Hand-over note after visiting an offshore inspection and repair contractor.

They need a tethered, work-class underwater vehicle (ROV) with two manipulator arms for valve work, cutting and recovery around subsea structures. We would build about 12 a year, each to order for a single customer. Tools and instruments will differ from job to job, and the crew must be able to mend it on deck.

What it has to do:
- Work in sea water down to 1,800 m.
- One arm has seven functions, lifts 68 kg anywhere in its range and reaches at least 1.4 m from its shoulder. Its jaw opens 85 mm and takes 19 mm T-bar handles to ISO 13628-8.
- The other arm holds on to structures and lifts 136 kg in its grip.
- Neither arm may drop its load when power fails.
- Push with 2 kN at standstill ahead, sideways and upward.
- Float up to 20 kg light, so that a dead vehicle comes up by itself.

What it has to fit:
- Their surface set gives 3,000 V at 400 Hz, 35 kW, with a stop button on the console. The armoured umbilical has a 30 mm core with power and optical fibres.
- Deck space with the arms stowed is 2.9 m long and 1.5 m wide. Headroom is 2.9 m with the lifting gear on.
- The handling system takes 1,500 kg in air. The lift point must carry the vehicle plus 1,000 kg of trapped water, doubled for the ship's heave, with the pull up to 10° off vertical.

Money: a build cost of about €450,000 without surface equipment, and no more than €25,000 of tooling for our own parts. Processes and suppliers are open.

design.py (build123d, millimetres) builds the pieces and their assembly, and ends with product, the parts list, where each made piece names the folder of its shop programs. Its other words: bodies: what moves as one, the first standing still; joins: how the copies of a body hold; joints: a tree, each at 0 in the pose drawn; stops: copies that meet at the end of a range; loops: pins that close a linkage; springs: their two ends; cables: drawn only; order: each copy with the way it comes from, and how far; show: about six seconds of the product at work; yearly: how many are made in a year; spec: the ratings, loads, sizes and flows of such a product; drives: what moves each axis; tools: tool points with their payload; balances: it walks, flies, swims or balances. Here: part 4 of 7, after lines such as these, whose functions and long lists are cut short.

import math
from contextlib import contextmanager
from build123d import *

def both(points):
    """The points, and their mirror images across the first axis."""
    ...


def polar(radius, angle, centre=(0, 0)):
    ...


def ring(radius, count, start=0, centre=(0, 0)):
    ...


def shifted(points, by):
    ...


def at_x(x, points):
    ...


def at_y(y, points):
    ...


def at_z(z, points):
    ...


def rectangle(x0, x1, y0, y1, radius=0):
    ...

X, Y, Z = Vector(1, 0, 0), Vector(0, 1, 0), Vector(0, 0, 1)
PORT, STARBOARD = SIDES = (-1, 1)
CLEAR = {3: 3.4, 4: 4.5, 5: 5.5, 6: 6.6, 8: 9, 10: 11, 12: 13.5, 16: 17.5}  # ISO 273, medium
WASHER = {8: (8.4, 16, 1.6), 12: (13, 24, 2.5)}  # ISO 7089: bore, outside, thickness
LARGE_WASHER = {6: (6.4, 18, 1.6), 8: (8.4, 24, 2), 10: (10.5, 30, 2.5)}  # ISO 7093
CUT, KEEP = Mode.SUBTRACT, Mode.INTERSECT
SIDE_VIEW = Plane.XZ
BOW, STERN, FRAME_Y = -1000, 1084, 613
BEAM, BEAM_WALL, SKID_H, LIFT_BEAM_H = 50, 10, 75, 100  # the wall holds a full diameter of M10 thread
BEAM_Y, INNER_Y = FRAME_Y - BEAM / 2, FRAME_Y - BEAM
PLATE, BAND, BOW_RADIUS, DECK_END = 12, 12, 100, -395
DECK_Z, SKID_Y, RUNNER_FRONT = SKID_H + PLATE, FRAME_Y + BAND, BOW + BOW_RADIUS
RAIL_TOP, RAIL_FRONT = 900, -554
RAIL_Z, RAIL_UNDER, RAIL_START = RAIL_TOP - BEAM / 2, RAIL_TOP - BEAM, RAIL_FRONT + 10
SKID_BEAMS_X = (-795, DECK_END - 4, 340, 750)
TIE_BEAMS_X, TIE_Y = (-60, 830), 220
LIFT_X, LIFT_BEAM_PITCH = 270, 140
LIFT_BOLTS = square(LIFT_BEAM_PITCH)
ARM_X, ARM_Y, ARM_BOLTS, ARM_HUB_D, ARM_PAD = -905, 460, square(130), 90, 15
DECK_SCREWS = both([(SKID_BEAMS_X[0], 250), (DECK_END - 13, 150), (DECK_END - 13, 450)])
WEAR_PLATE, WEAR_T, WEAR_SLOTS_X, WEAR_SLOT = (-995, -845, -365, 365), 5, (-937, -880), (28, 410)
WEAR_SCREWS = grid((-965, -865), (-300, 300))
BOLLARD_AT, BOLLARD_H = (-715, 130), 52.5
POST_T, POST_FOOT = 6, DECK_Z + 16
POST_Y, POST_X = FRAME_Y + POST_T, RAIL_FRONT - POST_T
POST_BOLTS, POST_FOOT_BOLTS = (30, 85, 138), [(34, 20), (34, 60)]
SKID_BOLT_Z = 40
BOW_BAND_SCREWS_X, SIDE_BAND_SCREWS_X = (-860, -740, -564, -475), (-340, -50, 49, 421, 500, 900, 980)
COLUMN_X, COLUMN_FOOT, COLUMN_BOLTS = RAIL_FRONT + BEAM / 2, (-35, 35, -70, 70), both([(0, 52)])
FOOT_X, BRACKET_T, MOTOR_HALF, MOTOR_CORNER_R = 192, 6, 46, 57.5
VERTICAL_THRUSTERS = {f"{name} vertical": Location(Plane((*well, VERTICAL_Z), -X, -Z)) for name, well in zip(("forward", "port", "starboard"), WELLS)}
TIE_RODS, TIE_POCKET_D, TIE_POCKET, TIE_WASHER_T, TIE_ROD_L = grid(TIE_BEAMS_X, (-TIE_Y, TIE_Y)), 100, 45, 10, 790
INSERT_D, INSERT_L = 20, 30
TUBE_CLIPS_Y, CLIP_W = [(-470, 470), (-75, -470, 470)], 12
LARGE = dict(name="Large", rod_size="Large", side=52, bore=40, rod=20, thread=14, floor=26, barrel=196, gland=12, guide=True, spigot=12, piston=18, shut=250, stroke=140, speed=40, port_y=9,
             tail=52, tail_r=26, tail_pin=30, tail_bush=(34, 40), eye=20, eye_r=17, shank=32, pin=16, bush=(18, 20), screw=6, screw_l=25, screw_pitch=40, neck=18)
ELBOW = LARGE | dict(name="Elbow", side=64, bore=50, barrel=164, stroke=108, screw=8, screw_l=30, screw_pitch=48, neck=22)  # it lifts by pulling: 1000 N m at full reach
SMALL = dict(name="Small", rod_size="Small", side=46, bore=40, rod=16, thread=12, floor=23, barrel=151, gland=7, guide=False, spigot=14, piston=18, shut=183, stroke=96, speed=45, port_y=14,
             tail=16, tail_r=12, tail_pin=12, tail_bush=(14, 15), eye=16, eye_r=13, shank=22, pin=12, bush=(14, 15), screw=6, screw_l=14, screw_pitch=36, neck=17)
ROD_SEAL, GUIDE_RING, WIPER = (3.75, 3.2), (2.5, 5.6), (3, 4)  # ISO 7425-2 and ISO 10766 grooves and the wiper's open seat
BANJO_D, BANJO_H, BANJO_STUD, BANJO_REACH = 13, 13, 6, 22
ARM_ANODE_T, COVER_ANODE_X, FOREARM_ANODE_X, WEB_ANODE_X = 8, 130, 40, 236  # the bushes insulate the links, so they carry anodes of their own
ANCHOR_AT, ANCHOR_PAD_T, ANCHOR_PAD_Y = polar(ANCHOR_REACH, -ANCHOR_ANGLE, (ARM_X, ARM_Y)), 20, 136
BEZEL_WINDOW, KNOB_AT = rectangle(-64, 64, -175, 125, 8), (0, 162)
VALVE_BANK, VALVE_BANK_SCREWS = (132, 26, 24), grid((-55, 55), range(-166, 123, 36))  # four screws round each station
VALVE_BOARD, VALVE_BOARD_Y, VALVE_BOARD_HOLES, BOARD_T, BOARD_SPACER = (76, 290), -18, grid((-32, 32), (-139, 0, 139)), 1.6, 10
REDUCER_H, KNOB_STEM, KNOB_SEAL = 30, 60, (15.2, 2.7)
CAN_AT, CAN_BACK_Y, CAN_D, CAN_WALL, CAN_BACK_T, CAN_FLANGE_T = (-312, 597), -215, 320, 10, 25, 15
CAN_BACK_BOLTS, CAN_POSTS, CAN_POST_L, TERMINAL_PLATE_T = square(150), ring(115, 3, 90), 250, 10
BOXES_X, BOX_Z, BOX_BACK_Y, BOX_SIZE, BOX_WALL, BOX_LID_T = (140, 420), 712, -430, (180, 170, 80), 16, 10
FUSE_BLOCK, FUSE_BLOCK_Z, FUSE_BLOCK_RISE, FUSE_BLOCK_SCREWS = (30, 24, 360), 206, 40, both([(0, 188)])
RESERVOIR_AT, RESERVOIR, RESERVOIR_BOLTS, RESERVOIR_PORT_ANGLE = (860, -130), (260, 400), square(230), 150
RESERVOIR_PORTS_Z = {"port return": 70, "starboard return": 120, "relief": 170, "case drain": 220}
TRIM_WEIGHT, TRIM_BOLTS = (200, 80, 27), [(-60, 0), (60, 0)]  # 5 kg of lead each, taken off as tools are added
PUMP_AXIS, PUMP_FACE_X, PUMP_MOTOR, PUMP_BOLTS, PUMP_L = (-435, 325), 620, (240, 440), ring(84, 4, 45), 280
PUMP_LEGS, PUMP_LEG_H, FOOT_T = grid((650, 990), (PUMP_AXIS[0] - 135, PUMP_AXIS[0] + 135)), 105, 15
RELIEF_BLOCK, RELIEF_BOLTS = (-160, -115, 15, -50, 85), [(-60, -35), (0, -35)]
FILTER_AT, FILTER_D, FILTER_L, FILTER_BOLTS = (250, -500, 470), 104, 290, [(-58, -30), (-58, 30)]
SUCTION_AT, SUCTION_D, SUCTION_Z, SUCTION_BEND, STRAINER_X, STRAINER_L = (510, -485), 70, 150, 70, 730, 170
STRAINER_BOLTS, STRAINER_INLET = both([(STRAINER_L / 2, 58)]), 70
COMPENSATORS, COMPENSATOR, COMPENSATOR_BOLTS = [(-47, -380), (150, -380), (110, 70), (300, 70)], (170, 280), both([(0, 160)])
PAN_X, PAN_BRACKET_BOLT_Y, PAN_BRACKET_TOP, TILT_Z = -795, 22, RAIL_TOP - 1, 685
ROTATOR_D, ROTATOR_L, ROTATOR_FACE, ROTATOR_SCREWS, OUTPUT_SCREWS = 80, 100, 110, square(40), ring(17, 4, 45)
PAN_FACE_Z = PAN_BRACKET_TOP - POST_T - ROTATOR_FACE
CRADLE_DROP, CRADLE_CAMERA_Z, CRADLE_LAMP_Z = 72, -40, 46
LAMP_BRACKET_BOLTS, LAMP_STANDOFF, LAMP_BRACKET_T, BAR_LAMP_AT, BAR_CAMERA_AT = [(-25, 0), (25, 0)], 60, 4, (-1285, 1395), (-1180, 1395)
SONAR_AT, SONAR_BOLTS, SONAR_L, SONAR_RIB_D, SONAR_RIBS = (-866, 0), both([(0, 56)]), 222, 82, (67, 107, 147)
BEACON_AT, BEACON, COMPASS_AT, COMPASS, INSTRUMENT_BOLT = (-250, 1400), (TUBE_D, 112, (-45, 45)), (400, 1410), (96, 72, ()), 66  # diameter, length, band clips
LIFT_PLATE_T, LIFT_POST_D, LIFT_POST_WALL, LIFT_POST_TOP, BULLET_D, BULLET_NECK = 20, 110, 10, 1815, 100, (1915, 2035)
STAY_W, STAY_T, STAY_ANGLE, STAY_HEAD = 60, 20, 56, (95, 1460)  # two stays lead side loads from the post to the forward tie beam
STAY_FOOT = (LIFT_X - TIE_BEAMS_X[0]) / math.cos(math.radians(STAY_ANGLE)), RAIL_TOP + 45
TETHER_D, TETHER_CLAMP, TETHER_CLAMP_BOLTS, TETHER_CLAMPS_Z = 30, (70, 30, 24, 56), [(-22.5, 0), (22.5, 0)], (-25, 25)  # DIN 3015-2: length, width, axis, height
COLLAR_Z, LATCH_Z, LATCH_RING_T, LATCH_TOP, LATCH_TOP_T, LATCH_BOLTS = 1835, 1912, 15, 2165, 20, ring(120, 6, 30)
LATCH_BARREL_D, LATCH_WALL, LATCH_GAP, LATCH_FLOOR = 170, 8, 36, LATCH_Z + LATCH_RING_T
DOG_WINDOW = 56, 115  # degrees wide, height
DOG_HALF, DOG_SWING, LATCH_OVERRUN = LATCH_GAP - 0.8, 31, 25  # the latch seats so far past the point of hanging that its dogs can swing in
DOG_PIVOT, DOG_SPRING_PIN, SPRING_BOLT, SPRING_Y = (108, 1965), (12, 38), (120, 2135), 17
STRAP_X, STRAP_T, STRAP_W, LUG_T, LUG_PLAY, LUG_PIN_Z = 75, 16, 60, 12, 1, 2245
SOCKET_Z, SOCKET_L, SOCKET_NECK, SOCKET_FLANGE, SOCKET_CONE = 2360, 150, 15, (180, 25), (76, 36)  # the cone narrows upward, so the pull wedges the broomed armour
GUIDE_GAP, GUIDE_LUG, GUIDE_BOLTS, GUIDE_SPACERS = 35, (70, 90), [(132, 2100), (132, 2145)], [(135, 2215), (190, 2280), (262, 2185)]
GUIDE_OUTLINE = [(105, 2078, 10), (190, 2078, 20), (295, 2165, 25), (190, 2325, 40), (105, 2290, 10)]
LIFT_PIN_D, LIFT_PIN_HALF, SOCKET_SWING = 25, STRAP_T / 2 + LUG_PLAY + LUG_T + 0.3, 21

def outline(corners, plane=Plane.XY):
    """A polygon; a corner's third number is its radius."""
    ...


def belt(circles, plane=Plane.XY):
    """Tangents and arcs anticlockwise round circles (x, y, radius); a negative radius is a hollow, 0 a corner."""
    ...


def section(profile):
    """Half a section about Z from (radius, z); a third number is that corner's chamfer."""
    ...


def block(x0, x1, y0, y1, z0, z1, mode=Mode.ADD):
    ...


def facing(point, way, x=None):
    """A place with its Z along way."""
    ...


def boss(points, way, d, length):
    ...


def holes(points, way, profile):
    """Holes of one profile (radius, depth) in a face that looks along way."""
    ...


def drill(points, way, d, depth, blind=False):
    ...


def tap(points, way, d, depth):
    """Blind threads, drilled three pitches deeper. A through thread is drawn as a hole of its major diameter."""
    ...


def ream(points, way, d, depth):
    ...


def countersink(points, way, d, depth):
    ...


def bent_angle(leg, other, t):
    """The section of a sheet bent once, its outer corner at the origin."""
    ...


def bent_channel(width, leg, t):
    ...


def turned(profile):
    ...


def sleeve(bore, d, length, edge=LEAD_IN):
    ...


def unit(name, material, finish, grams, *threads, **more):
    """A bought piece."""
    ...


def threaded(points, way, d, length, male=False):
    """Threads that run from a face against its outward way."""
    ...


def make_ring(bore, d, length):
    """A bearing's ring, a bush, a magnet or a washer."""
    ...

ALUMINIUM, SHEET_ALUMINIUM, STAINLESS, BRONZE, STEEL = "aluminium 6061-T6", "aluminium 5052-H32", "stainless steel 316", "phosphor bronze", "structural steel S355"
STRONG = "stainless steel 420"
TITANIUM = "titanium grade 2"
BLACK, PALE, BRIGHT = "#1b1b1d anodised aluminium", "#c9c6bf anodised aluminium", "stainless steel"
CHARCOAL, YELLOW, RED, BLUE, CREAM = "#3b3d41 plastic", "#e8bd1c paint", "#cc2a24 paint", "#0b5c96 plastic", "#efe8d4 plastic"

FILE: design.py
def make_filter_head():
    sole = PUMP_AXIS[1] + RELIEF_BLOCK[4] - FILTER_AT[2]
    with BuildPart() as head:
        boss([(-45, 0, 0)], X, FILTER_D + 4, 95)
        block(-40, 45, -40, 40, sole, 0)
        block(-68, 45, -42, 42, sole, sole + 10)
        drill(at_z(sole + 10, FILTER_BOLTS), Z, CLEAR[8], 10)
        drill([(50, 0, 0)], X, 80, 22)
    return head.part


def make_filter_bowl():
    with BuildPart() as bowl:
        boss([(50, 0, 0)], X, FILTER_D, FILTER_L)
        boss([(50, 0, 0)], -X, 80, 20)
        fillet(bowl.edges().sort_by(Axis.X)[-1], 35)
    return bowl.part


def make_suction_elbow():
    drop, run = PUMP_AXIS[1] - 80 - SUCTION_Z, STRAINER_X - SUCTION_AT[0]
    with BuildPart() as hose:
        with BuildLine(SIDE_VIEW):
            FilletPolyline((0, drop), (0, 0), (run, 0), radius=SUCTION_BEND)
        with BuildSketch(Plane.XY.offset(drop)):
            Circle(SUCTION_D / 2)
            Circle(SUCTION_D / 2 - 6, mode=CUT)
        sweep()
    return hose.part


def make_hose_clip(d):
    with BuildPart() as clip:
        Cylinder(d / 2 + 0.8, CLIP_W)
        boss([(-14, -d / 2 - 4, 0)], X, 10, 28)
        Hole(d / 2)
    return clip.part


def make_strainer():
    sole = DECK_Z - SUCTION_Z
    with BuildPart() as strainer:
        boss([(-40, 0, 0)], X, SUCTION_D - 12, 40)
        boss([(0, 0, 0)], X, 80, STRAINER_L)
        boss([(0, 0, 0), (40, 0, 0)], X, 92, 16)
        boss([(RESERVOIR_AT[0] - STRAINER_X, 0, 0)], Y, 50, STRAINER_INLET)
        block(STRAINER_L / 2 - 20, STRAINER_L / 2 + 20, -70, 70, sole, sole + FOOT_T)
        block(STRAINER_L / 2 - 20, STRAINER_L / 2 + 20, -20, 20, sole, 0)
        drill(at_z(sole + FOOT_T, STRAINER_BOLTS), Z, CLEAR[10], FOOT_T)
    return strainer.part


def make_pump_leg():
    return turned(sleeve(CLEAR[12], 45, PUMP_LEG_H, 1))


def make_compensator():
    d, long = COMPENSATOR
    with BuildPart() as compensator:
        boss([(0, -long / 2, d / 2 + 4)], Y, d - 20, long)
        boss([(0, y - 12, d / 2 + 4) for y in (12 - long / 2, 0, long / 2 - 12)], Y, d, 24)
        boss(at_y(-long / 2, ring(68, 8, 22.5, (0, d / 2 + 4)) + [(0, d / 2 + 4)]), -Y, 13, 8)
        block(-30, 30, -long / 2 - 35, long / 2 + 35, 0, FOOT_T)
        drill(at_z(FOOT_T, COMPENSATOR_BOLTS), Z, CLEAR[10], FOOT_T)
    return compensator.part


def make_reservoir():
    d, high = RESERVOIR
    with BuildPart() as reservoir:
        extrude(outline(rectangle(-d / 2 - 5, d / 2 + 5, -d / 2 - 5, d / 2 + 5, 20)), FOOT_T)
        boss([(0, 0, 0)], Z, d - 20, high)
        boss([(0, 0, z) for z in (high - 130, high - 24)], Z, d, 24)
        boss([(0, 0, z) for z in RESERVOIR_PORTS_Z.values()], Vector(polar(1, RESERVOIR_PORT_ANGLE)), 30, d / 2 + 10)
        boss([(0, 0, SUCTION_Z - DECK_Z)], -Y, 50, d / 2 + 10)
        drill(at_z(FOOT_T, RESERVOIR_BOLTS), Z, CLEAR[10], FOOT_T)
    return reservoir.part


def make_trim_weight():
    long, wide, high = TRIM_WEIGHT
    with BuildPart() as weight:
        extrude(outline(rectangle(-long / 2, long / 2, -wide / 2, wide / 2, 8)), high)
        drill(at_z(high, TRIM_BOLTS), Z, CLEAR[10], high)
    return weight.part


def make_anode():
    return turned([(CLEAR[10] / 2, 0), (32, 0), (26, FOOT_T), (CLEAR[10] / 2, FOOT_T)])


def make_arm_anode():
    return turned([(CLEAR[6] / 2, 0), (20, 0), (17, ARM_ANODE_T), (CLEAR[6] / 2, ARM_ANODE_T)])


# ---- Cameras, lamps and instruments: each camera or lamp stands on a pad with two threads, and looks along X
def make_rotator_case():
    with BuildPart() as case:
        revolve(section([(0, 0), (ROTATOR_D / 2, 0, 2), (ROTATOR_D / 2, ROTATOR_L, 4), (15.05, ROTATOR_L), (15.05, ROTATOR_L - 30), (0, ROTATOR_L - 30)]), Axis.Z)
        boss([(0, 0, ROTATOR_L / 2)], X, 16, ROTATOR_D / 2 + 8)
        drill(at_z(0, ROTATOR_SCREWS), -Z, 6, 14)
    return case.part


def make_rotator_output():
    with BuildPart() as output:
        revolve(section([(0, ROTATOR_L - 29.9), (15, ROTATOR_L - 29.9), (15, ROTATOR_L + 0.2), (25, ROTATOR_L + 0.2), (25, ROTATOR_FACE, 0.5), (0, ROTATOR_FACE)]), Axis.Z)
        drill(at_z(ROTATOR_FACE, OUTPUT_SCREWS), Z, 5, 9)
    return output.part


def make_pan_bracket():
    reach = RAIL_FRONT - PAN_X
    with BuildPart() as bracket:
        extrude(outline(bent_angle(reach + 40, 46, POST_T)), 55, both=True)
        drill(at_y(0, shifted(ROTATOR_SCREWS, (reach, 0))), -Y, CLEAR[6], POST_T)
        drill(at_x(0, both([(PAN_BRACKET_TOP - RAIL_Z, PAN_BRACKET_BOLT_Y)])), -X, CLEAR[10], POST_T)
    return bracket.part


def make_tilt_hanger():
    reach, drop = ROTATOR_L / 2 + POST_T, PAN_FACE_Z - TILT_Z
    with BuildPart() as hanger:
        extrude(outline(bent_angle(reach + 28, drop + 30, POST_T)), 32, both=True)
        drill(at_y(0, shifted(OUTPUT_SCREWS, (reach, 0))), -Y, CLEAR[5], POST_T)
        countersink(at_x(0, shifted(ROTATOR_SCREWS, (drop, 0))), -X, 6, POST_T)
    return hanger.part


def make_camera_cradle():
    half = ROTATOR_FACE - ROTATOR_L / 2
    with BuildPart() as cradle:
        extrude(outline(shifted(bent_channel(2 * (half + POST_T), CRADLE_DROP + CRADLE_LAMP_Z + 14, POST_T), (0, -CRADLE_DROP)), Plane.YZ), 38, both=True)
        drill(at_y(-half, OUTPUT_SCREWS), Y, CLEAR[5], POST_T)
        for side in SIDES:
            countersink([(x, side * half, z) for x, _ in LAMP_BRACKET_BOLTS for z in (CRADLE_CAMERA_Z, CRADLE_LAMP_Z)], Y * -side, 6, POST_T)
    return cradle.part


def make_lamp_bracket():
    with BuildPart() as bracket:
        extrude(outline(shifted(bent_channel(LAMP_STANDOFF, 62, LAMP_BRACKET_T), (LAMP_STANDOFF / 2, -44)), Plane.YZ), 38, both=True)
        drill(at_y(0, LAMP_BRACKET_BOLTS), -Y, CLEAR[6], LAMP_STANDOFF)
    return bracket.part


def mounting_pad(high):
    block(-34, 34, -10, 10, 0, high)
    drill(at_z(0, LAMP_BRACKET_BOLTS), -Z, 6, 12)


def make_camera():
    with BuildPart() as camera:
        boss([(-60, 0, 54)], X, 76, 170)
        boss([(90, 0, 54)], X, 86, 40)
        boss([(-60, 0, 54)], -X, 22, 20)
        holes([(130, 0, 54)], X, [(36, 0), (30, 14), (0, 14)])
        boss(at_x(130, ring(39.5, 8, 0, (0, 54))), X, 5, 2)
        mounting_pad(20)
    return camera.part


def make_lamp():
    with BuildPart() as lamp:
        boss([(-45, 0, 48)], X, 60, 80)
        boss([(20, 0, 48)], X, 80, 36)
        boss([(-45, 0, 48)], -X, 20, 20)
        holes([(56, 0, 48)], X, [(35, 0), (30, 14), (0, 14)])
        mounting_pad(22)
    return lamp.part


def make_lens():
    return turned([(0, 0), (30, 0), (30, 2), (16, 7), (0, 8)])


def make_hooded_lamp():
    with BuildPart() as lamp:
        extrude(outline([(-2, 12), (98, 12, 26), (98, 66, 26), (-2, 66)], Plane.YZ), 28, both=True)
        extrude(outline(rectangle(22, 88, 21, 57, 17), Plane.YZ.offset(28)), -30, mode=CUT)
        boss([(8, 20, 39)], Y, 16, 50)
        mounting_pad(16)
    return lamp.part


def make_sonar():
    with BuildPart() as sonar:
        extrude(belt([(0, -56, 14), (0, 0, 42), (0, 56, 14), (0, 0, 42)]), -8)
        boss([(0, 0, 0)], -Z, 74, SONAR_L)
        boss([(0, 0, 7 - z) for z in SONAR_RIBS], -Z, SONAR_RIB_D, 14)
        drill(at_z(0, SONAR_BOLTS), Z, CLEAR[8], 8)
    return sonar.part


def make_sonar_head():
    return turned([(0, -SONAR_L - 38), (39, -SONAR_L - 38, 8), (39, -SONAR_L), (0, -SONAR_L)])


def make_instrument(d, length, clips):
    with BuildPart() as instrument:
        extrude(outline(rectangle(-INSTRUMENT_BOLT - 12, INSTRUMENT_BOLT + 12, -20, 20, 8)), 8)
        boss([(-length / 2, 0, d / 2 + 4)], X, d, length)
        drill([(s * INSTRUMENT_BOLT, 0, 8) for s in SIDES], Z, CLEAR[8], 8)
        for x in clips:
            with Locations(facing((x - CLIP_W / 2 - 1, 0, d / 2 + 4), X)):
                add(make_ring(d, d + 3, CLIP_W + 2), mode=CUT)
    return instrument.part


# ---- Lift point and latch
def make_lift_plate():
    half = (LIFT_BEAM_PITCH + BEAM) / 2
    with BuildPart() as plate:
        extrude(outline(rectangle(-half, half, -half, half, 10)), LIFT_PLATE_T)
        drill(at_z(LIFT_PLATE_T, LIFT_BOLTS), Z, CLEAR[12], LIFT_PLATE_T)
        Hole(LIFT_POST_D / 2 - LIFT_POST_WALL - 15)
    return plate.part

def make_lift_post():
    long = LIFT_POST_TOP - RAIL_TOP - LIFT_PLATE_T
    with BuildPart() as post:
        boss([(0, 0, 0)], Z, LIFT_POST_D, long)
        Hole(LIFT_POST_D / 2 - LIFT_POST_WALL)
        drill([(LIFT_POST_D / 2, 0, long - 45)], X, 8, 2 * LIFT_POST_WALL)  # it floods from below and vents here
    return post.part


def make_post_lug():
    reach = STAY_HEAD[0] - LIFT_POST_D / 2
    with BuildPart() as lug:
        extrude(belt([(-reach, -70, 0), (0, 0, STAY_W / 2), (-reach, 40, 0)]), STAY_T)
        Hole(8.25)
    return lug.part


def make_stay_lug():
    foot = RAIL_TOP - STAY_FOOT[1]
    with BuildPart() as lug:
        extrude(belt([(-STAY_W / 2, foot, 0), (STAY_W / 2, foot, 0), (0, 0, STAY_W / 2)]), STAY_T)
        Hole(8.25)
    return lug.part


def make_stay():
    long = math.dist(STAY_HEAD, STAY_FOOT)
    with BuildPart() as stay:
        extrude(belt([(0, 0, STAY_W / 2), (long, 0, STAY_W / 2)]), STAY_T)
        drill([(x, 0, STAY_T) for x in (0, long)], Z, 16.5, STAY_T)
    return stay.part


def make_tether_clamp():
    long, wide, axis, high = TETHER_CLAMP
    with BuildPart() as clamp:  # its two halves and their cover plate are drawn as one
        extrude(outline(rectangle(-long / 2, long / 2, -wide / 2, wide / 2, 3)), high)
        drill([(0, wide / 2, axis)], Y, TETHER_D, wide)
        drill(at_z(high, TETHER_CLAMP_BOLTS), Z, CLEAR[10], high)
    return clamp.part


def make_bullet():
    """Its spigot centres it in the post and backs the full-depth butt weld."""
    r, post, (low, high) = BULLET_D / 2, LIFT_POST_D / 2, BULLET_NECK
    spigot, seat = post - LIFT_POST_WALL - 0.3, COLLAR_Z + 30.5
    return turned([(0, seat), (30, seat), (30, LIFT_POST_TOP - 30, 1), (spigot, LIFT_POST_TOP - 30, 2), (spigot, LIFT_POST_TOP), (post, LIFT_POST_TOP), (post, seat - post + r), (r, seat),
                   (r, low), (30, low + 50), (30, high), (r, high), (r, high + 20), (15, high + 70), (0, high + 70)])


def make_collar():
    with BuildPart() as collar:
        revolve(section([(BULLET_D / 2 + 0.5, COLLAR_Z, 30), (136, COLLAR_Z, 6), (136, LATCH_Z, 1), (BULLET_D / 2 + 0.5, LATCH_Z, 1)]), Axis.Z)
        tap(at_z(LATCH_Z, LATCH_BOLTS), Z, 10, 30)
        drill([(*polar(136, 225), COLLAR_Z + 30)], Vector(polar(1, 225)), 12, 40)  # for the bar that turns the latch
    return collar.part


def make_latch_ring():
    with BuildPart() as base:
        boss([(0, 0, 0)], Z, 284, LATCH_RING_T)
        Hole(BULLET_D / 2 + 2)
        drill(at_z(LATCH_RING_T, LATCH_BOLTS), Z, 12, LATCH_RING_T)
    return base.part


def make_latch_barrel():
    with BuildPart() as barrel:
        boss([(0, 0, LATCH_FLOOR)], Z, LATCH_BARREL_D, LATCH_TOP - LATCH_FLOOR)
        Hole(LATCH_BARREL_D / 2 - LATCH_WALL, 2 * LATCH_TOP)
        for angle in (0, 180):
            sector = [(0, 0), *[polar(LATCH_BARREL_D, angle + side * DOG_WINDOW[0] / 2) for side in SIDES]]
            extrude(outline(sector, Plane.XY.offset(LATCH_FLOOR)), DOG_WINDOW[1], mode=CUT)
    return barrel.part


def make_latch_rib():
    root = round(math.sqrt((LATCH_BARREL_D / 2) ** 2 - LATCH_GAP**2), 1)
    with BuildPart() as rib:
        extrude(outline([(root, LATCH_FLOOR), (136, LATCH_FLOOR), (136, DOG_PIVOT[1] + 20, 60), (118, DOG_PIVOT[1] + 80, 150), (140, SPRING_BOLT[1] - 15, 60), (140, LATCH_TOP), (root, LATCH_TOP)]), PLATE)
        drill([(*DOG_PIVOT, PLATE)], Z, 16.5, PLATE)
        drill([(*SPRING_BOLT, PLATE)], Z, 12.5, PLATE)
    return rib.part


def make_latch_top():
    with BuildPart() as top:
        extrude(belt([(-75, 0, 100), (150, -90, 10), (150, 90, 10)]), LATCH_TOP_T)
        Hole(25)
    return top.part


def make_latch_lug():
    foot = LATCH_TOP + LATCH_TOP_T
    with BuildPart() as lug:
        extrude(belt([(-62, foot, 0), (62, foot, 0), (0, LUG_PIN_Z, 42)]), LUG_T)
        drill([(0, LUG_PIN_Z, LUG_T)], Z, LIFT_PIN_D + 0.6, LUG_T)
    return lug.part


def make_latch_dog():
    sole, nose = LATCH_FLOOR - DOG_PIVOT[1], BULLET_NECK[1] - LATCH_OVERRUN - DOG_PIVOT[1]
    with BuildPart() as dog:
        extrude(outline([(-44, sole, 4), (-20, sole), (24, sole + 12, 12), (24, nose + 4, 10), (-8, nose + 4), (-20, nose, 12), (-75, nose, 3), (-75, nose - 16, 4)], SIDE_VIEW), DOG_HALF, both=True)
        for side in SIDES:
            extrude(belt([(-2, side * SPRING_Y, 6), (30, side * SPRING_Y, 6)], Plane.XY.offset(DOG_SPRING_PIN[1] - 14)), nose, mode=CUT)
        drill([(0, LATCH_GAP, 0)], Y, 16.5, 2 * LATCH_GAP)
        drill([(24, 0, 17)], X, 12, 40, blind=True)  # for the bar that lifts it
        ream(at_y(DOG_HALF, [DOG_SPRING_PIN]), Y, 12, 2 * LATCH_GAP)
    return dog.part


def make_dog_spring():
    span = SPRING_BOLT[1] - DOG_PIVOT[1] - DOG_SPRING_PIN[1]
    with BuildPart() as spring:
        boss([(0, 0, 22)], Z, 28, span - 44)
        boss([(0, 0, 7.8)], Z, 3, span - 15.6)
        with Locations((0, 0, 0), (0, 0, span)):
            Torus(7.8, 1.75, rotation=(90, 0, 0))
    return spring.part


def make_termination_socket():
    (wide, narrow), (flange, t) = SOCKET_CONE, SOCKET_FLANGE
    return turned([(wide / 2, 0), (flange / 2, 0, 1), (flange / 2, t, 3), (wide / 2 + 20, t), (narrow / 2 + 14, SOCKET_L, 2), (narrow / 2, SOCKET_L, 2), (narrow / 2, SOCKET_L - SOCKET_NECK)])


def make_socket_cone():
    """The umbilical's armour, broomed and cast in resin. The core runs on through it as the tether; above the socket the umbilical is left out."""
    wide, narrow = SOCKET_CONE
    return turned([(TETHER_D / 2, 0), (wide / 2, 0), (narrow / 2, SOCKET_L - SOCKET_NECK), (TETHER_D / 2, SOCKET_L - SOCKET_NECK)])


def make_socket_strap():
    """Its heel meets the latch's top at each end of the swing."""
    swing = math.radians(SOCKET_SWING)
    heel = (LUG_PIN_Z - LATCH_TOP - LATCH_TOP_T - STRAP_W / 2 * math.sin(swing)) / math.cos(swing)
    with BuildPart() as strap:
        extrude(outline(rectangle(-STRAP_W / 2, STRAP_W / 2, -heel, SOCKET_Z - LUG_PIN_Z)), STRAP_T)
        ream([(0, 0, STRAP_T)], Z, LIFT_PIN_D, STRAP_T)
    return strap.part


def make_guide_lug():
    with BuildPart() as lug:
        block(-GUIDE_GAP / 2, GUIDE_GAP / 2, LATCH_BARREL_D / 2, LATCH_BARREL_D / 2 + GUIDE_LUG[0], LATCH_TOP - GUIDE_LUG[1], LATCH_TOP)
        drill(at_x(GUIDE_GAP / 2, GUIDE_BOLTS), X, CLEAR[8], GUIDE_GAP)
    return lug.part


def make_guide_cheek():
    with BuildPart() as cheek:
        extrude(outline(GUIDE_OUTLINE), PLATE)
        drill(at_z(PLATE, GUIDE_BOLTS + GUIDE_SPACERS), Z, CLEAR[8], PLATE)
    return cheek.part


def make_guide_spacer():
    return turned(sleeve(CLEAR[8], 30, GUIDE_GAP))


# ---- Bill of materials
MADE = {
    "Port runner": (ALUMINIUM, BLACK),
    "Starboard runner": (ALUMINIUM, BLACK),
    "Skid beam": (ALUMINIUM, BLACK),
    "Floor": (ALUMINIUM, BLACK),
    "Arm pad": (ALUMINIUM, BLACK),
    "Deck": (ALUMINIUM, PALE),
    "Wear plate": (ALUMINIUM, "#4a4b4d anodised aluminium"),
    "Bollard": ("acetal (POM)", "#d8d4c8 plastic"),
    "Bow band": (SHEET_ALUMINIUM, "#2a2b2d anodised aluminium"),
    "Port side band": ("HDPE", "#1e1f21 plastic"),
    "Starboard side band": ("HDPE", "#1e1f21 plastic"),
    "Port front post": (SHEET_ALUMINIUM, BLACK),
    "Starboard front post": (SHEET_ALUMINIUM, BLACK),
    "Port post foot": (SHEET_ALUMINIUM, BLACK),
    "Starboard post foot": (SHEET_ALUMINIUM, BLACK),
    "Middle post": (SHEET_ALUMINIUM, BLACK),
    "Rear post": (ALUMINIUM, BLACK),
    "Port rail": (ALUMINIUM, BLACK),
    "Starboard rail": (ALUMINIUM, BLACK),
    "Rail cap": (ALUMINIUM, BLACK),
    "Front beam": (ALUMINIUM, BLACK),
    "Tie beam": (ALUMINIUM, BLACK),
    "Lift beam": (ALUMINIUM, BLACK),
    "Column": (ALUMINIUM, BLACK),
    "Column foot": (ALUMINIUM, BLACK),
    "Stern plate": (ALUMINIUM, BLACK),
    "Thruster pad": (ALUMINIUM, BLACK),
    "Duct": ("HDPE", BLUE),
    "Duct band": (ALUMINIUM, BLACK),
    "Thruster bracket": (ALUMINIUM, BLACK),
    "Thruster foot": (ALUMINIUM, BLACK),
    "Motor housing": (ALUMINIUM, BLACK),
    "Seal cap": (ALUMINIUM, BLACK),
    "Tail cap": (ALUMINIUM, BLACK),
    "Thruster shaft": (STAINLESS, BRIGHT),
    "Propeller": ("aluminium A356", "#b9bcc0 paint"),
    "Spinner": (ALUMINIUM, BLACK),
    "Lower float": ("foam", YELLOW),
    "Upper float": ("foam", YELLOW),
    "Spreader washer": (ALUMINIUM, BLACK),
    "Front tread": ("rubber EPDM", "#4a4c50 rubber"),
    "Middle tread": ("rubber EPDM", "#4a4c50 rubber"),
    "Rear tread": ("rubber EPDM", "#4a4c50 rubber"),
    "Port rub strip": ("HDPE", CHARCOAL),
    "Starboard rub strip": ("HDPE", CHARCOAL),
    "Port corner strip": ("HDPE", CHARCOAL),
    "Starboard corner strip": ("HDPE", CHARCOAL),
    "Stern rub strip": ("HDPE", CHARCOAL),
    "Port cheek": ("HDPE", CHARCOAL),
    "Starboard cheek": ("HDPE", CHARCOAL),
    "Cheek liner": ("HDPE", CHARCOAL),
    "Cheek block": (ALUMINIUM, BLACK),
    "Light tube": (ALUMINIUM, "#55595e anodised aluminium"),
    "Tube plug": (ALUMINIUM, "#55595e anodised aluminium"),
    "Tube sleeve": (ALUMINIUM, "#55595e anodised aluminium"),
    "Cheek sleeve": (STAINLESS, BRIGHT),
    "Upright": ("HDPE", CHARCOAL),
    "Upright cleat": (ALUMINIUM, BLACK),
    "Large barrel": (ALUMINIUM, BLACK),
    "Large gland": (ALUMINIUM, BLACK),
    "Large piston": (BRONZE, "bronze"),
    "Large rod": (STRONG, BRIGHT),
    "Large rod eye": (STRONG, BRIGHT),
    "Elbow barrel": (ALUMINIUM, BLACK),
    "Elbow gland": (ALUMINIUM, BLACK),
    "Elbow piston": (BRONZE, "bronze"),
    "Small barrel": (TITANIUM, "#1b1b1d paint"),
    "Small gland": (BRONZE, "bronze"),
    "Small piston": (BRONZE, "bronze"),
    "Small rod": (STRONG, BRIGHT),
    "Small rod eye": (STRONG, BRIGHT),
    "Arm base": (ALUMINIUM, BLACK),
    "Base ring": (ALUMINIUM, BLACK),
    "Retainer": (STAINLESS, BRIGHT),
    "Arm yoke": (ALUMINIUM, BLACK),
    "Grabber yoke": (ALUMINIUM, "#262a30 anodised aluminium"),
    "Trunnion": (STAINLESS, "#1b1b1d paint"),
    "Pivot bush": ("phenolic laminate", "#3a3632 plastic"),
    "Azimuth anchor": (ALUMINIUM, BLACK),
    "Anchor pad": (ALUMINIUM, BLACK),
    "Long tail pin": (STRONG, BRIGHT),
    "Short tail pin": (STRONG, BRIGHT),
    "Arm tail spacer": ("acetal (POM)", "black plastic"),
    "Grabber tail spacer": ("acetal (POM)", "black plastic"),
    "Outer upper arm plate": (ALUMINIUM, BLACK),
    "Inner upper arm plate": (ALUMINIUM, BLACK),
    "Back cover": (ALUMINIUM, BLACK),
    "Elbow link": (ALUMINIUM, BLACK),
    "Forearm top plate": (ALUMINIUM, BLACK),
    "Forearm bottom plate": (ALUMINIUM, BLACK),
    "Outer forearm side": (ALUMINIUM, BLACK),
    "Inner forearm side": (ALUMINIUM, BLACK),
    "Pitch clevis": (ALUMINIUM, BLACK),
    "Yaw clevis": (ALUMINIUM, BLACK),
    "Pivot pin": (STRONG, BRIGHT),
    "Wrist knuckle": (ALUMINIUM, BLACK),
    "Inner grabber plate": (ALUMINIUM, BLACK),
    "Outer grabber plate": (ALUMINIUM, BLACK),
    "Grabber web": (ALUMINIUM, BLACK),
    "Grabber spacer": (ALUMINIUM, BLACK),
    "Root spacer": (ALUMINIUM, BLACK),
    "Wrist block": (ALUMINIUM, BLACK),
    "Wrist housing": (ALUMINIUM, "#2c2a2c anodised aluminium"),
    "Wrist shaft": (STRONG, BRIGHT),
    "Jaw piston": (STRONG, BRIGHT),
    "Claw head": (ALUMINIUM, "#3a3332 anodised aluminium"),
    "Jaw head": (ALUMINIUM, "#2c2f34 anodised aluminium"),
    "Claw root": (STRONG, BRIGHT),
    "Tine": (STAINLESS, BRIGHT),
    "Tine spacer": (STAINLESS, BRIGHT),
    "Short tine pin": (STRONG, BRIGHT),
    "Long tine pin": (STRONG, BRIGHT),
    "Jaw slider": (BRONZE, "bronze"),
    "Jaw crank": (STRONG, BRIGHT),
    "Jaw idler": (STAINLESS, BRIGHT),
    "Jaw finger": (STAINLESS, BRIGHT),
    "Manifold": (ALUMINIUM, BLACK),
    "Pack case": (ALUMINIUM, BLACK),
    "Pack gasket": ("rubber NBR", "black rubber"),
    "Pack window": ("PC", "clear"),
    "Bezel": (ALUMINIUM, "#2a2b2d anodised aluminium"),
    "Pack hanger": (ALUMINIUM, BLACK),
    "Valve board": ("FR4", "green"),
    "Control board": ("FR4", "green"),
    "Can back": (ALUMINIUM, BLACK),
    "Can barrel": (ALUMINIUM, BLACK),
    "Gland boss": (ALUMINIUM, BLACK),
    "Valve boss": (ALUMINIUM, BLACK),
    "Can flange": (ALUMINIUM, BLACK),
    "Can window": ("PC", "clear"),
    "Clamp ring": (ALUMINIUM, BLACK),
    "Terminal plate": ("phenolic laminate", "#1d2c3c plastic"),
    "Can hanger": (ALUMINIUM, BLACK),
    "Brace": (ALUMINIUM, BLACK),
    "Junction box": (ALUMINIUM, BLACK),
    "Box lid": ("PC", "clear"),
    "Box gasket": ("rubber NBR", "black rubber"),
    "Box hanger": (ALUMINIUM, BLACK),
    "Pod tube": (ALUMINIUM, BLACK),
    "Pod cap": (ALUMINIUM, BLACK),
    "Pod foot": (SHEET_ALUMINIUM, BLACK),
    "Tray": (SHEET_ALUMINIUM, PALE),
    "Heat rail": (ALUMINIUM, "aluminium"),
    "Pump leg": (ALUMINIUM, BLACK),
    "Pan bracket": (STAINLESS, BRIGHT),
    "Tilt hanger": (SHEET_ALUMINIUM, BLACK),
    "Camera cradle": (SHEET_ALUMINIUM, BLACK),
    "Lamp bracket": (STAINLESS, BRIGHT),
    "Lift plate": (STAINLESS, BRIGHT),
    "Lift post": ("stainless steel 2205", BRIGHT),
    "Post lug": (STAINLESS, BRIGHT),
    "Stay lug": (ALUMINIUM, BLACK),
    "Stay": (ALUMINIUM, BLACK),
    "Fairlead": ("PA6", CREAM),
    "Bullet": (STAINLESS, BRIGHT),
    "Collar": ("PA6", CREAM),
    "Latch ring": (STEEL, RED),
    "Latch barrel": (STEEL, RED),
    "Latch rib": (STEEL, RED),
    "Latch top": (STEEL, RED),
    "Latch lug": (STEEL, RED),
    "Latch dog": (STAINLESS, BRIGHT),
    "Lift pin": (STRONG, BRIGHT),
    "Termination socket": (STAINLESS, BRIGHT),
    "Socket strap": (STAINLESS, BRIGHT),
    "Guide lug": (STEEL, RED),
    "Guide cheek": ("acetal (POM)", CREAM),
    "Guide spacer": ("acetal (POM)", CREAM),
}
BOUGHT = {
    "Stator": unit("frameless brushless motor 85 x 180, oil cooled, 600 V 3.6 kW, 26 N m, Hall sensors", "laminated silicon steel", "copper", 3900),
    "Rotor": unit("frameless brushless motor 85 x 180, oil cooled, 600 V 3.6 kW, 26 N m, Hall sensors", "steel with neodymium magnets", "nickel", 3200),
    "Nose bearing inner ring": {"bought": "BEARING 6004"},
    "Nose bearing outer ring": {"bought": "BEARING 6004"},
    "Tail bearing inner ring": {"bought": "BEARING 6002"},
    "Tail bearing outer ring": {"bought": "BEARING 6002"},
    "Shaft seal": unit("rotary shaft seal 20 x 35 x 7, type AS, nbr", "rubber NBR", "black rubber", 10),
    "Shaft circlip": unit("shaft circlip DIN 471 20 x 1.2, groove 19 x 1.3", "stainless spring steel 301", BRIGHT, 1.3, flexible=True),
    "Propeller key": unit("parallel key DIN6885 A 5 x 5 x 36, stainless", STAINLESS, BRIGHT, 7),
    "Angle connector": unit("keyed right-angle subsea bulkhead connector M12 with its plug, water-blocked, 600 V 15 A", STAINLESS, BRIGHT, 95, threaded([(0, 0, 0)], Z, 12, 12, True)),
    "Elbow M6": unit("swivel elbow fitting M6, stainless, 250 bar", STAINLESS, BRIGHT, 12, threaded([(0, 0, 0)], Z, 6, 6, True)),
    "Capped elbow M6": unit("swivel elbow fitting M6 with blanking cap, stainless, 250 bar", STAINLESS, BRIGHT, 15, threaded([(0, 0, 0)], Z, 6, 6, True)),
    "Insert": unit("potted threaded insert M8, 20 x 30, stainless", STAINLESS, BRIGHT, 62, threaded([(0, 0, 0)], Z, 8, INSERT_L - 4)),
    "Float stud": unit("potted stud M16 with washer and lock nut, stainless", STAINLESS, BRIGHT, 180),
    "Tie rod": {"bought": f"ROD M16x{TIE_ROD_L}", "material": STAINLESS, "finish": BRIGHT},
    "Banjo": unit("banjo hose fitting M6, stainless, 250 bar", STAINLESS, BRIGHT, 16, threaded([(0, 0, 0)], Z, 6, BANJO_STUD, True)),
    **{f"Position sensor {c['stroke']}": unit(f"potted magnetic piston position sensor, {c['stroke']} mm range, 24 V 0.5 W, CAN", "PA6-GF30", "black plastic", c["stroke"] // 4) for c in (LARGE, ELBOW, SMALL)},
    **{f"Piston seal {bore}": unit(f"piston seal ISO 7425-1 for a {bore} bore, PTFE cap on an energiser, 400 bar", "rubber NBR", "brown rubber", 3) for bore in (LARGE["bore"], ELBOW["bore"])},
    **{f"Rod seal {rod}": unit(f"rod seal ISO 7425-2 for a {rod} rod, stepped PTFE cap on an energiser, 400 bar", "rubber NBR", "brown rubber", 1.2) for rod in (LARGE["rod"], SMALL["rod"])},
    **{f"Wiper {rod}": unit(f"rod wiper {rod} x {rod + 2 * WIPER[0]} x {WIPER[1]}, two lips of polyurethane in a stainless case", "polyurethane rubber", "black rubber", 2) for rod in (LARGE["rod"], SMALL["rod"])},
    "Guide ring": unit("split rod guide ring ISO 10766, 20 x 25 x 5.4", "PTFE", "brown plastic", 2),
    "Bush 12": unit("wrapped composite bush 12 x 14 x 15, bronze backed", "bronze with PTFE lining", "bronze", 5),
    "Bush 16": unit("wrapped composite bush 16 x 18 x 20, bronze backed", "bronze with PTFE lining", "bronze", 8),
    "Bush 30": unit("wrapped composite bush 30 x 34 x 40, bronze backed", "bronze with PTFE lining", "bronze", 62),
    "Bush 60": unit("wrapped composite bush 60 x 65 x 40, bronze backed", "bronze with PTFE lining", "bronze", 150),
    "Thrust washer": unit("composite thrust washer 60.5 x 90 x 2, bronze backed", "bronze with PTFE lining", "bronze", 50),
    "Flanged bush": unit("flanged composite bush 20 x 23 x 11.5, flange 30, bronze backed", "bronze with PTFE lining", "bronze", 12),
    "Circlip 25": unit("shaft circlip DIN 471 25 x 1.2, groove 23.9 x 1.3", "stainless spring steel 301", BRIGHT, 2, flexible=True),
    "Circlip 30": unit("shaft circlip DIN 471 30 x 1.5, groove 28.6 x 1.6", "stainless spring steel 301", BRIGHT, 3.3, flexible=True),
    "Cross pin": unit("hardened and ground stainless pin 12 x 32, straight knurl midway", STRONG, BRIGHT, 28),
    "Magnet ring 40": unit("rubber-bonded piston magnet ring for a 40 bore", "rubber NBR", "black rubber", 2),
    "Magnet ring 50": unit("rubber-bonded piston magnet ring for a 50 bore", "rubber NBR", "black rubber", 2),
    "Expander": unit("serrated ball expander for a 4 mm oil way, 450 bar", STAINLESS, BRIGHT, 0.4),
    "Large expander": unit("serrated ball expander for a 6 mm oil way, 450 bar", STAINLESS, BRIGHT, 1.3),
    "Wrist circlip": unit("shaft circlip DIN 471 60 x 2, groove 57 x 2.15", "stainless spring steel 301", BRIGHT, 13, flexible=True),
    "Wrist motor case": unit("hydraulic gerotor motor 80 cm3 with two-way rotary union and case drain, 207 bar, 205 N m", "steel", "#2c2a2c paint", 2100),
    "Wrist motor output": unit("hydraulic gerotor motor 80 cm3 with two-way rotary union and case drain, 207 bar, 205 N m", "steel", "steel", 900),
    "Wrist bearing inner ring": unit("thin section bearing 60 x 78 x 10, radial, 11.4 kN", "bearing steel", "ground steel", 43),
    "Wrist bearing outer ring": unit("thin section bearing 60 x 78 x 10, radial, 11.4 kN", "bearing steel", "ground steel", 60),
    "Wrist seal": unit("rotary shaft seal 70 x 90 x 10, pressure type with a second lip toward the sea, 10 bar, nbr", "rubber NBR", "black rubber", 45),
    "Oil plug": unit("screw plug M12 with captive seal, stainless", STAINLESS, BRIGHT, 24, threaded([(0, 0, 0)], Z, 12, 12, True)),
    "Elbow M20": unit("swivel elbow fitting M20 x 1.5, stainless, 250 bar", STAINLESS, BRIGHT, 400, threaded([(0, 0, 0)], Z, 20, 20, True)),
    "Cable gland": unit("subsea cable penetrator M20 x 1.5 with face seal, 3.6 kV 16 A", STAINLESS, BRIGHT, 300, threaded([(0, 0, 0)], Z, 20, 20, True)),
    "Gallery plug": unit("hexagon screw plug M20 x 1.5 with captive seal, stainless", STAINLESS, BRIGHT, 90, threaded([(0, 0, 0)], Z, 20, 20, True)),
    "Case relief valve": unit("relief valve M12 with captive seal, opens at 1.2 bar, stainless", STAINLESS, BRIGHT, 55, threaded([(0, 0, 0)], Z, 12, 12, True)),
    "Valve bank": unit("bank of eight 4/3 solenoid valves with pilot checks, port reliefs and reducing valve, 24 V 12 W, 207 bar", "steel", "brass", 4200, threaded(at_z(VALVE_BANK[2], shifted(VALVE_BOARD_HOLES, (0, VALVE_BOARD_Y))), Z, 3, 8), threaded([(*KNOB_AT, REDUCER_H)], Z, 6, 12)),
    "Pressure knob": unit("adjusting stem M6 with locking patch, for a reducing valve", STAINLESS, BRIGHT, 65, threaded([(0, 0, 15 - KNOB_STEM)], Z, 6, 15, True)),
    "Board spacer": unit("hexagon standoff M3 x 10, male-female", "brass", "nickel", 2, threaded([(0, 0, 0)], Z, 3, 6, True), threaded([(0, 0, BOARD_SPACER)], Z, 3, 7.5)),
    "Insulating post": unit("insulating standoff M6 x 250, male-female, 5 kV", "PA6-GF30", "white plastic", 110, threaded([(0, 0, 0)], Z, 6, 12, True), threaded([(0, 0, CAN_POST_L)], Z, 6, 15)),
    "Terminal row": unit("row of nine high-voltage terminals with fuses, 3.6 kV 16 A", "PBT-GF30 V0", "#d9d9d4 plastic", 700),
    "Earth lug": unit("ring terminal DIN 46234 6-6, toothed, for an earth wire", "copper", "tin", 2),
    "Splice box": unit("fibre splice box, six ways", "PC", "#9aa3a8 plastic", 150),
    "Lamp dimmer": unit("potted four-channel lamp dimmer, 24 V 320 W, CAN", "aluminium", "#a8401f plastic", 450),
    "Instrument hub": unit("potted video and serial hub, eight fused ports, gigabit Ethernet uplink, 24 V 5 W", "aluminium", "#a8401f plastic", 450),
    "Thruster drive": unit("brushless servo drive 600 V 12 A, CAN, safe torque off", "aluminium", "grey paint", 350),
    "Converter": unit("isolated DC converter 600 V to 24 V, 800 W, fused", "aluminium", "black paint", 420),
    "Leak probe": unit("water ingress probe, two gold-plated combs, self-adhesive", "PA6", "black plastic", 2),
    "Multiplexer": unit("fibre-optic video and data multiplexer, gigabit Ethernet and RS-485, 24 V 8 W", "aluminium", "blue paint", 260),
    "Bulkhead connector": unit("keyed subsea bulkhead connector M12 with its plug, 600 V 15 A", "rubber CR on brass", "black plastic", 60, threaded([(0, 0, 0)], Z, 12, 14, True)),
    "Power connector": unit("keyed subsea power bulkhead connector M20 x 1.5 with its plug, three contacts, 1000 V 60 A", "rubber CR on brass", "black plastic", 220, threaded([(0, 0, 0)], Z, 20, 20, True)),
    "Fuse block": unit("shrouded two-pole DC busbar block, 1000 V 100 A, eight ways with 16 A fuses", "PBT-GF30 V0", "grey plastic", 600),
    "Block spacer": unit("hexagon standoff M4 x 40, male-female", "brass", "nickel", 13, threaded([(0, 0, 0)], Z, 4, 8, True), threaded([(0, 0, FUSE_BLOCK_RISE)], Z, 4, 10)),
    "Ball valve": unit("oil filling and isolating ball valve M12, stainless", STAINLESS, BRIGHT, 190, threaded([(0, 0, 0)], Z, 12, 12, True)),
    "Valve handle": unit("oil filling and isolating ball valve M12, stainless", "PA6", "#e0a818 plastic", 10),
    "Transformer": unit("oil-filled subsea transformer rectifier, 3000 V 400 Hz to 600 V DC, 20 kW", "copper and iron in oil", "black paint", 95000),
    "Pump motor": unit("oil-filled subsea induction motor, 3000 V 400 Hz 15 kW", "aluminium", "black paint", 52000, threaded(at_x(0, PUMP_BOLTS), -X, 10, 25)),
    "Pump": unit("pressure-compensated axial piston pump with bell housing and coupling, 207 bar 38 l/min", "cast iron", "#46525f paint", 17000, threaded(at_x(-PUMP_L, RELIEF_BOLTS), -X, 10, 25)),
    "Relief block": unit("relief and soft-start valve block, 207 bar", "aluminium", "black paint", 7000, threaded(at_z(RELIEF_BLOCK[4], shifted(FILTER_BOLTS, (FILTER_AT[0] - PUMP_FACE_X + PUMP_L, FILTER_AT[1] - PUMP_AXIS[0]))), Z, 8, 20), threaded([(RELIEF_BLOCK[0], RELIEF_BLOCK[1] + 20, 10)], -X, 12, 14)),
    "Filter head": unit("hydraulic pressure filter, 10 micron, 250 bar", "aluminium", "black paint", 2200, threaded([(50, 0, 0)], X, 80, 22)),
    "Filter bowl": unit("hydraulic pressure filter, 10 micron, 250 bar", "steel", "#dfe1e3 paint", 4800, threaded([(50, 0, 0)], X, 80, 20, True)),
    "Suction elbow": unit("moulded suction hose elbow, bore 58", "rubber NBR", "#d8d8d4 rubber", 600),
    "Hose clip": unit("worm drive hose clip DIN 3017, 60 to 80 x 12", STAINLESS, BRIGHT, 30),
    "Band clip": unit("worm drive hose clip DIN 3017, 40 to 60 x 12", STAINLESS, BRIGHT, 25, flexible=True),
    "Sonar clip": unit("worm drive hose clip DIN 3017, 70 to 90 x 12", STAINLESS, BRIGHT, 33, flexible=True),
    "Pin cap": unit("knurled hole plug for a 16 bore, head 26, stainless", STAINLESS, BRIGHT, 15),
    "Strainer": unit("in-line suction strainer, 125 micron", STAINLESS, BRIGHT, 2100),
    "Compensator": unit("spring-loaded oil compensator with rolling diaphragm, eight ports and a 1 bar relief valve, 2.7 l, 0.7 bar", "acetal (POM)", "black plastic", 6500),
    "Anode": unit("zinc disc anode 64 x 15", "zinc", "zinc", 270),
    "Arm anode": unit("zinc disc anode 40 x 8", "zinc", "zinc", 60),
    "Reservoir": unit("spring-loaded subsea hydraulic reservoir with relief valve, 13.5 l, 0.7 bar", "aluminium", "black paint", 16000),
    "Trim weight": unit("lead trim weight 200 x 80 x 27 with two bolt holes, coated", "lead", "black paint", 4800),
    "Rotator case": unit("subsea rotary actuator: servo motor, strain wave gearing, brake and encoder, 24 V 30 W, 20 N m", "aluminium", "black paint", 1300, threaded(at_z(0, ROTATOR_SCREWS), -Z, 6, 14)),
    "Rotator output": unit("subsea rotary actuator: servo motor, strain wave gearing, brake and encoder, 24 V 30 W, 20 N m", STAINLESS, BRIGHT, 300, threaded(at_z(ROTATOR_FACE, OUTPUT_SCREWS), Z, 5, 9)),
    "Camera": unit("subsea video camera, 24 V 6 W, 3000 m", "aluminium", "#2b2d30 paint", 1400, threaded(at_z(0, LAMP_BRACKET_BOLTS), -Z, 6, 12)),
    "Camera port": unit("subsea video camera, 24 V 6 W, 3000 m", "glass", "clear", 35),
    "Lamp": unit("subsea LED lamp, 24 V 80 W, 3000 m", "aluminium", "#2b2d30 paint", 650, threaded(at_z(0, LAMP_BRACKET_BOLTS), -Z, 6, 12)),
    "Lamp lens": unit("subsea LED lamp, 24 V 80 W, 3000 m", "glass", "clear", 35),
    "Port hooded lamp": unit("subsea hooded flood lamp, left hand, 24 V 80 W", "aluminium", "white paint", 480, threaded(at_z(0, LAMP_BRACKET_BOLTS), -Z, 6, 12)),
    "Starboard hooded lamp": unit("subsea hooded flood lamp, right hand, 24 V 80 W", "aluminium", "white paint", 480, threaded(at_z(0, LAMP_BRACKET_BOLTS), -Z, 6, 12)),
    "Sonar": unit("scanning sonar, 24 V 10 W", "aluminium", "black paint", 2600),
    "Sonar head": unit("scanning sonar, 24 V 10 W", "TPU", BLUE, 200),
    "Beacon": unit("acoustic positioning beacon, 24 V 3 W", "aluminium", "black paint", 600),
    "Compass": unit("compass with depth and motion sensor, 24 V 2 W", "aluminium", "black paint", 1100),
    "Dog spring": unit("extension spring 3.5 x 28 x 110 with eyes, stretched to 132", "stainless spring steel 301", BRIGHT, 120),
    "Socket cone": unit("socketing resin for wire armour, 500 ml kit", "epoxy resin", "grey plastic", 900),
    "Tether clamp": unit("heavy pipe clamp DIN 3015-2 for 30 mm, with cover plate", "PP", "green plastic", 160),
}

# ---- Layout: every copy is listed with its place, its body and its step in the order of assembly
PLACES, BODIES, JOINS, JOINTS, LOOPS, DRIVES, STOPS, SPRINGS, TOOLS, CABLES = {}, {"frame": []}, [], [], [], [], [], [], [], []
HERE = Location()
BENCHES, PORTS, RAMS, LINKS = [[]], {}, {}, {"frame": HERE}
STANDARDS = {"Cap screw": "ISO4762", "Flush screw": "ISO10642", "Hex bolt": "ISO4017"}


def spot(place, point=(0, 0, 0)):
    return [round(v, 4) for v in (place * Pos(*point)).position]


def heading(place, way=Z):
    return [round(v, 7) for v in (place * Pos(*way)).position - place.position]


def fit(piece, place, way=Z, body="frame", travel=200, join=None, together=False, **step):
    """One copy. way: where it comes from, in its own axes; join: (kind, other copies); together: it goes in with the copy before it."""
    PLACES.setdefault(piece, []).append(place)
    name = f"{piece}-{len(PLACES[piece])}"
    BODIES.setdefault(body, []).append(name)
    JOINS.extend([name, other, join[0]] for other in (join or [None])[1:])
    if together:
        BENCHES[-1][-1]["put"].append(name)
    else:
        BENCHES[-1].append({"put": [name], **(step or {"from": heading(place, way), "travel": travel})})
    return name


def screws(kind, d, length, place, points, way, body="frame", travel=None, **step):
    """Class A4-80. Every screw that has no lock nut is set with thread locker."""
    piece = f"{kind} M{d}x{length}"
    BOUGHT[piece] = {"bought": f"{STANDARDS[kind]} M{d}x{length}", "material": STAINLESS, "finish": BRIGHT}
    seat = Pos(0, 0, -0.1 * (kind == "Flush screw"))
    return [fit(piece, place * facing(p, way) * seat, body=body, travel=travel or length + 15, together=k > 0 and not travel, **step) for k, p in enumerate(points)]


def washered_screws(kind, d, length, place, points, way, large=False, body="frame"):
    bore, outside, thick = (LARGE_WASHER if large else WASHER)[d]
    piece = f"Large washer M{d}" if large else f"Washer M{d}"
    BOUGHT[piece] = (unit(f"large washer ISO 7093 M{d}, {outside} x {thick}, stainless", STAINLESS, BRIGHT, round(0.0063 * (outside**2 - bore**2) * thick, 1)) if large
                     else {"bought": f"ISO7089 M{d}", "material": STAINLESS, "finish": BRIGHT})
    for k, point in enumerate(points):
        fit(piece, place * facing(point, way), body=body, travel=length + 15, together=k > 0)
    screws(kind, d, length, place, [Vector(point) + way * thick for point in points], way, body)


def nuts(d, place, points, way, body="frame", travel=70, **step):
    BOUGHT[f"Lock nut M{d}"] = {"bought": f"ISO7040 M{d}", "material": STAINLESS, "finish": BRIGHT}
    return [fit(f"Lock nut M{d}", place * facing(p, way), body=body, travel=travel, **step) for p in points]


def knurled_pin(d, length, place, middle, way, pressed_in, body="frame"):
    piece = f"Knurled pin {d}x{length}"
    BOUGHT[piece] = unit(f"hardened and ground stainless pin {d} x {length}, straight knurl at one end", STRONG, BRIGHT, round(0.0061 * d * d * length))
    return fit(piece, place * facing(middle, way) * Pos(0, 0, -length / 2), body=body, travel=length + 80, join=("press", pressed_in))


def headed_pin(piece, d, half, place, body="frame"):
    pin = fit(piece, place, body=body, travel=2 * half + 40)
    fit(f"Circlip {d}", place * facing((0, 0, -half), -Z), body=body, join=("snap", pin), travel=20)


def o_ring(bore, cord, place, way=Z, body="frame", stretched_on=None, travel=40, together=False):
    BOUGHT[f"O ring seal {bore}x{cord}"] = {"bought": f"ORING {bore}x{cord}", "material": "rubber NBR", "finish": "black rubber"}
    return fit(f"O ring seal {bore}x{cord}", place, way, body, travel, stretched_on and ("press", stretched_on), together)  # stretched into its groove


@contextmanager
def aside(name, place=HERE, way=Z, travel=600, **step):
    """What is fitted inside is built on a bench of its own and goes in as one."""
    BENCHES.append([])
    yield
    steps = BENCHES.pop()
    BENCHES[-1] += [{"group": name, "steps": steps}, {"put": [f"@{name}"], **(step or {"from": heading(place, way), "travel": travel})}]


def joint(name, on, moves, place, axis=Z, span=None, kind="hinge", **more):
    JOINTS.append({"name": name, "type": kind, "on": on, "moves": moves, "at": spot(place), "axis": heading(place, axis), **({"range": list(span)} if span else {}), **more})


def drive(name, fixed, moving, rated, peak, speed, brake=False):
    DRIVES.append({"joint": name, "by": [fixed, moving], "rated": rated, "peak": peak, "speed": speed, "brake": brake})


def port(name, place, point, way, body="frame", straight=0):
    """Where a cable or hose leaves a fitting, which way, and how far it then runs straight."""
    PORTS[name] = [(body, Vector(spot(place, Vector(point) + way * run)), Vector(heading(place, way))) for run in sorted({0, straight})]


def copies(piece, shape):
    return [place * shape for place in PLACES[piece]]


def side_plate(y):
    """The place of a plate whose outline is drawn in the side view."""
    return facing((0, y, 0), -Y, X)


def hand(side):
    return "Port" if side == PORT else "Starboard"


def stay_plane(side):
    """X runs out from the lift post along a stay, Y up."""
    out = Vector(polar(-1, -side * STAY_ANGLE))
    return facing((LIFT_X, 0, 0), out.cross(Z), out) * Pos(0, 0, -STAY_T / 2)


def lay_skid():
    """The skid is MIG welded in a jig, then anodised."""
    runner = fit("Port runner", Pos(0, -BEAM_Y, SKID_H / 2))
    beams = [fit("Skid beam", Pos(x, 0, SKID_H / 2), join=("weld", runner)) for x in (*SKID_BEAMS_X, STERN - BEAM / 2)]
    other = fit("Starboard runner", Pos(0, BEAM_Y, SKID_H / 2), Y, join=("weld", *beams))
    fit("Arm pad", Pos(0, 0, SKID_H - ARM_PAD), join=("weld", runner, other, beams[0]))
    for place in (Pos(0, 0, SKID_H - ANCHOR_PAD_T), facing((0, 0, SKID_H), -Z, X)):
        fit("Anchor pad", place, join=("weld", *beams[:2]))
    fit("Floor", Pos(0, 0, SKID_H), join=("weld", runner, other, *beams[2:4]))
    fit("Bow band", HERE, -X, travel=700)
    fit("Deck", Pos(0, 0, SKID_H))
    screws("Flush screw", 8, 20, HERE, at_z(DECK_Z, DECK_SCREWS), Z)
    fit("Wear plate", Pos(0, 0, DECK_Z))
    screws("Flush screw", 5, 16, HERE, at_z(DECK_Z + WEAR_T, WEAR_SCREWS), Z)
    fit("Bollard", Pos(*BOLLARD_AT, DECK_Z))
    washered_screws("Cap screw", 10, 65, HERE, [(*BOLLARD_AT, DECK_Z + BOLLARD_H)], Z, large=True)
    for side in SIDES:
        screws("Flush screw", 10, 25, HERE, [(x, side * SKID_Y, SKID_BOLT_Z) for x in BOW_BAND_SCREWS_X], Y * side)


def weld_top_frame():
    """The top frame is MIG welded with its hangers, then anodised."""
    rail = fit("Port rail", Pos(0, -BEAM_Y, RAIL_Z))
    front = fit("Front beam", Pos(COLUMN_X, 0, RAIL_Z), join=("weld", rail))
    ties = [fit("Tie beam", Pos(x, 0, RAIL_Z), join=("weld", rail)) for x in (*TIE_BEAMS_X, STERN - BEAM / 2)]
    lifts = [fit("Lift beam", Pos(LIFT_X + s * LIFT_BEAM_PITCH / 2, 0, RAIL_TOP - LIFT_BEAM_H / 2), join=("weld", rail)) for s in SIDES]
    other = fit("Starboard rail", Pos(0, BEAM_Y, RAIL_Z), Y, join=("weld", front, *ties, *lifts))
    fit("Stern plate", Pos(0, 0, RAIL_UNDER - PLATE), -Z, join=("weld", rail, other, ties[-1]))
    for place, beam in zip(VERTICAL_THRUSTERS.values(), (front, lifts[1], lifts[1])):
        fit("Thruster pad", place * facing((FOOT_X, 0, 0), X, Y), -Z, join=("weld", beam), travel=100)
    column = fit("Column", Pos(COLUMN_X, 0, DECK_Z + PLATE), -Z, join=("weld", front))
    fit("Column foot", Pos(COLUMN_X, 0, DECK_Z), -Z, join=("weld", column))
    fit("Can hanger", side_plate(CAN_BACK_Y + PLATE), -Y, join=("weld", front, ties[0]))
    fit("Box hanger", side_plate(BOX_BACK_Y + PLATE), -Y, join=("weld", *lifts))
    for side, host in zip(SIDES, (rail, other)):
        fit("Stay lug", stay_plane(side) * Pos(*STAY_FOOT), Y, join=("weld", ties[0]))
        fit("Rail cap", facing((RAIL_START, side * (POST_Y - POST_BOLTS[0]), RAIL_Z), -X, Y * side), join=("weld", host))
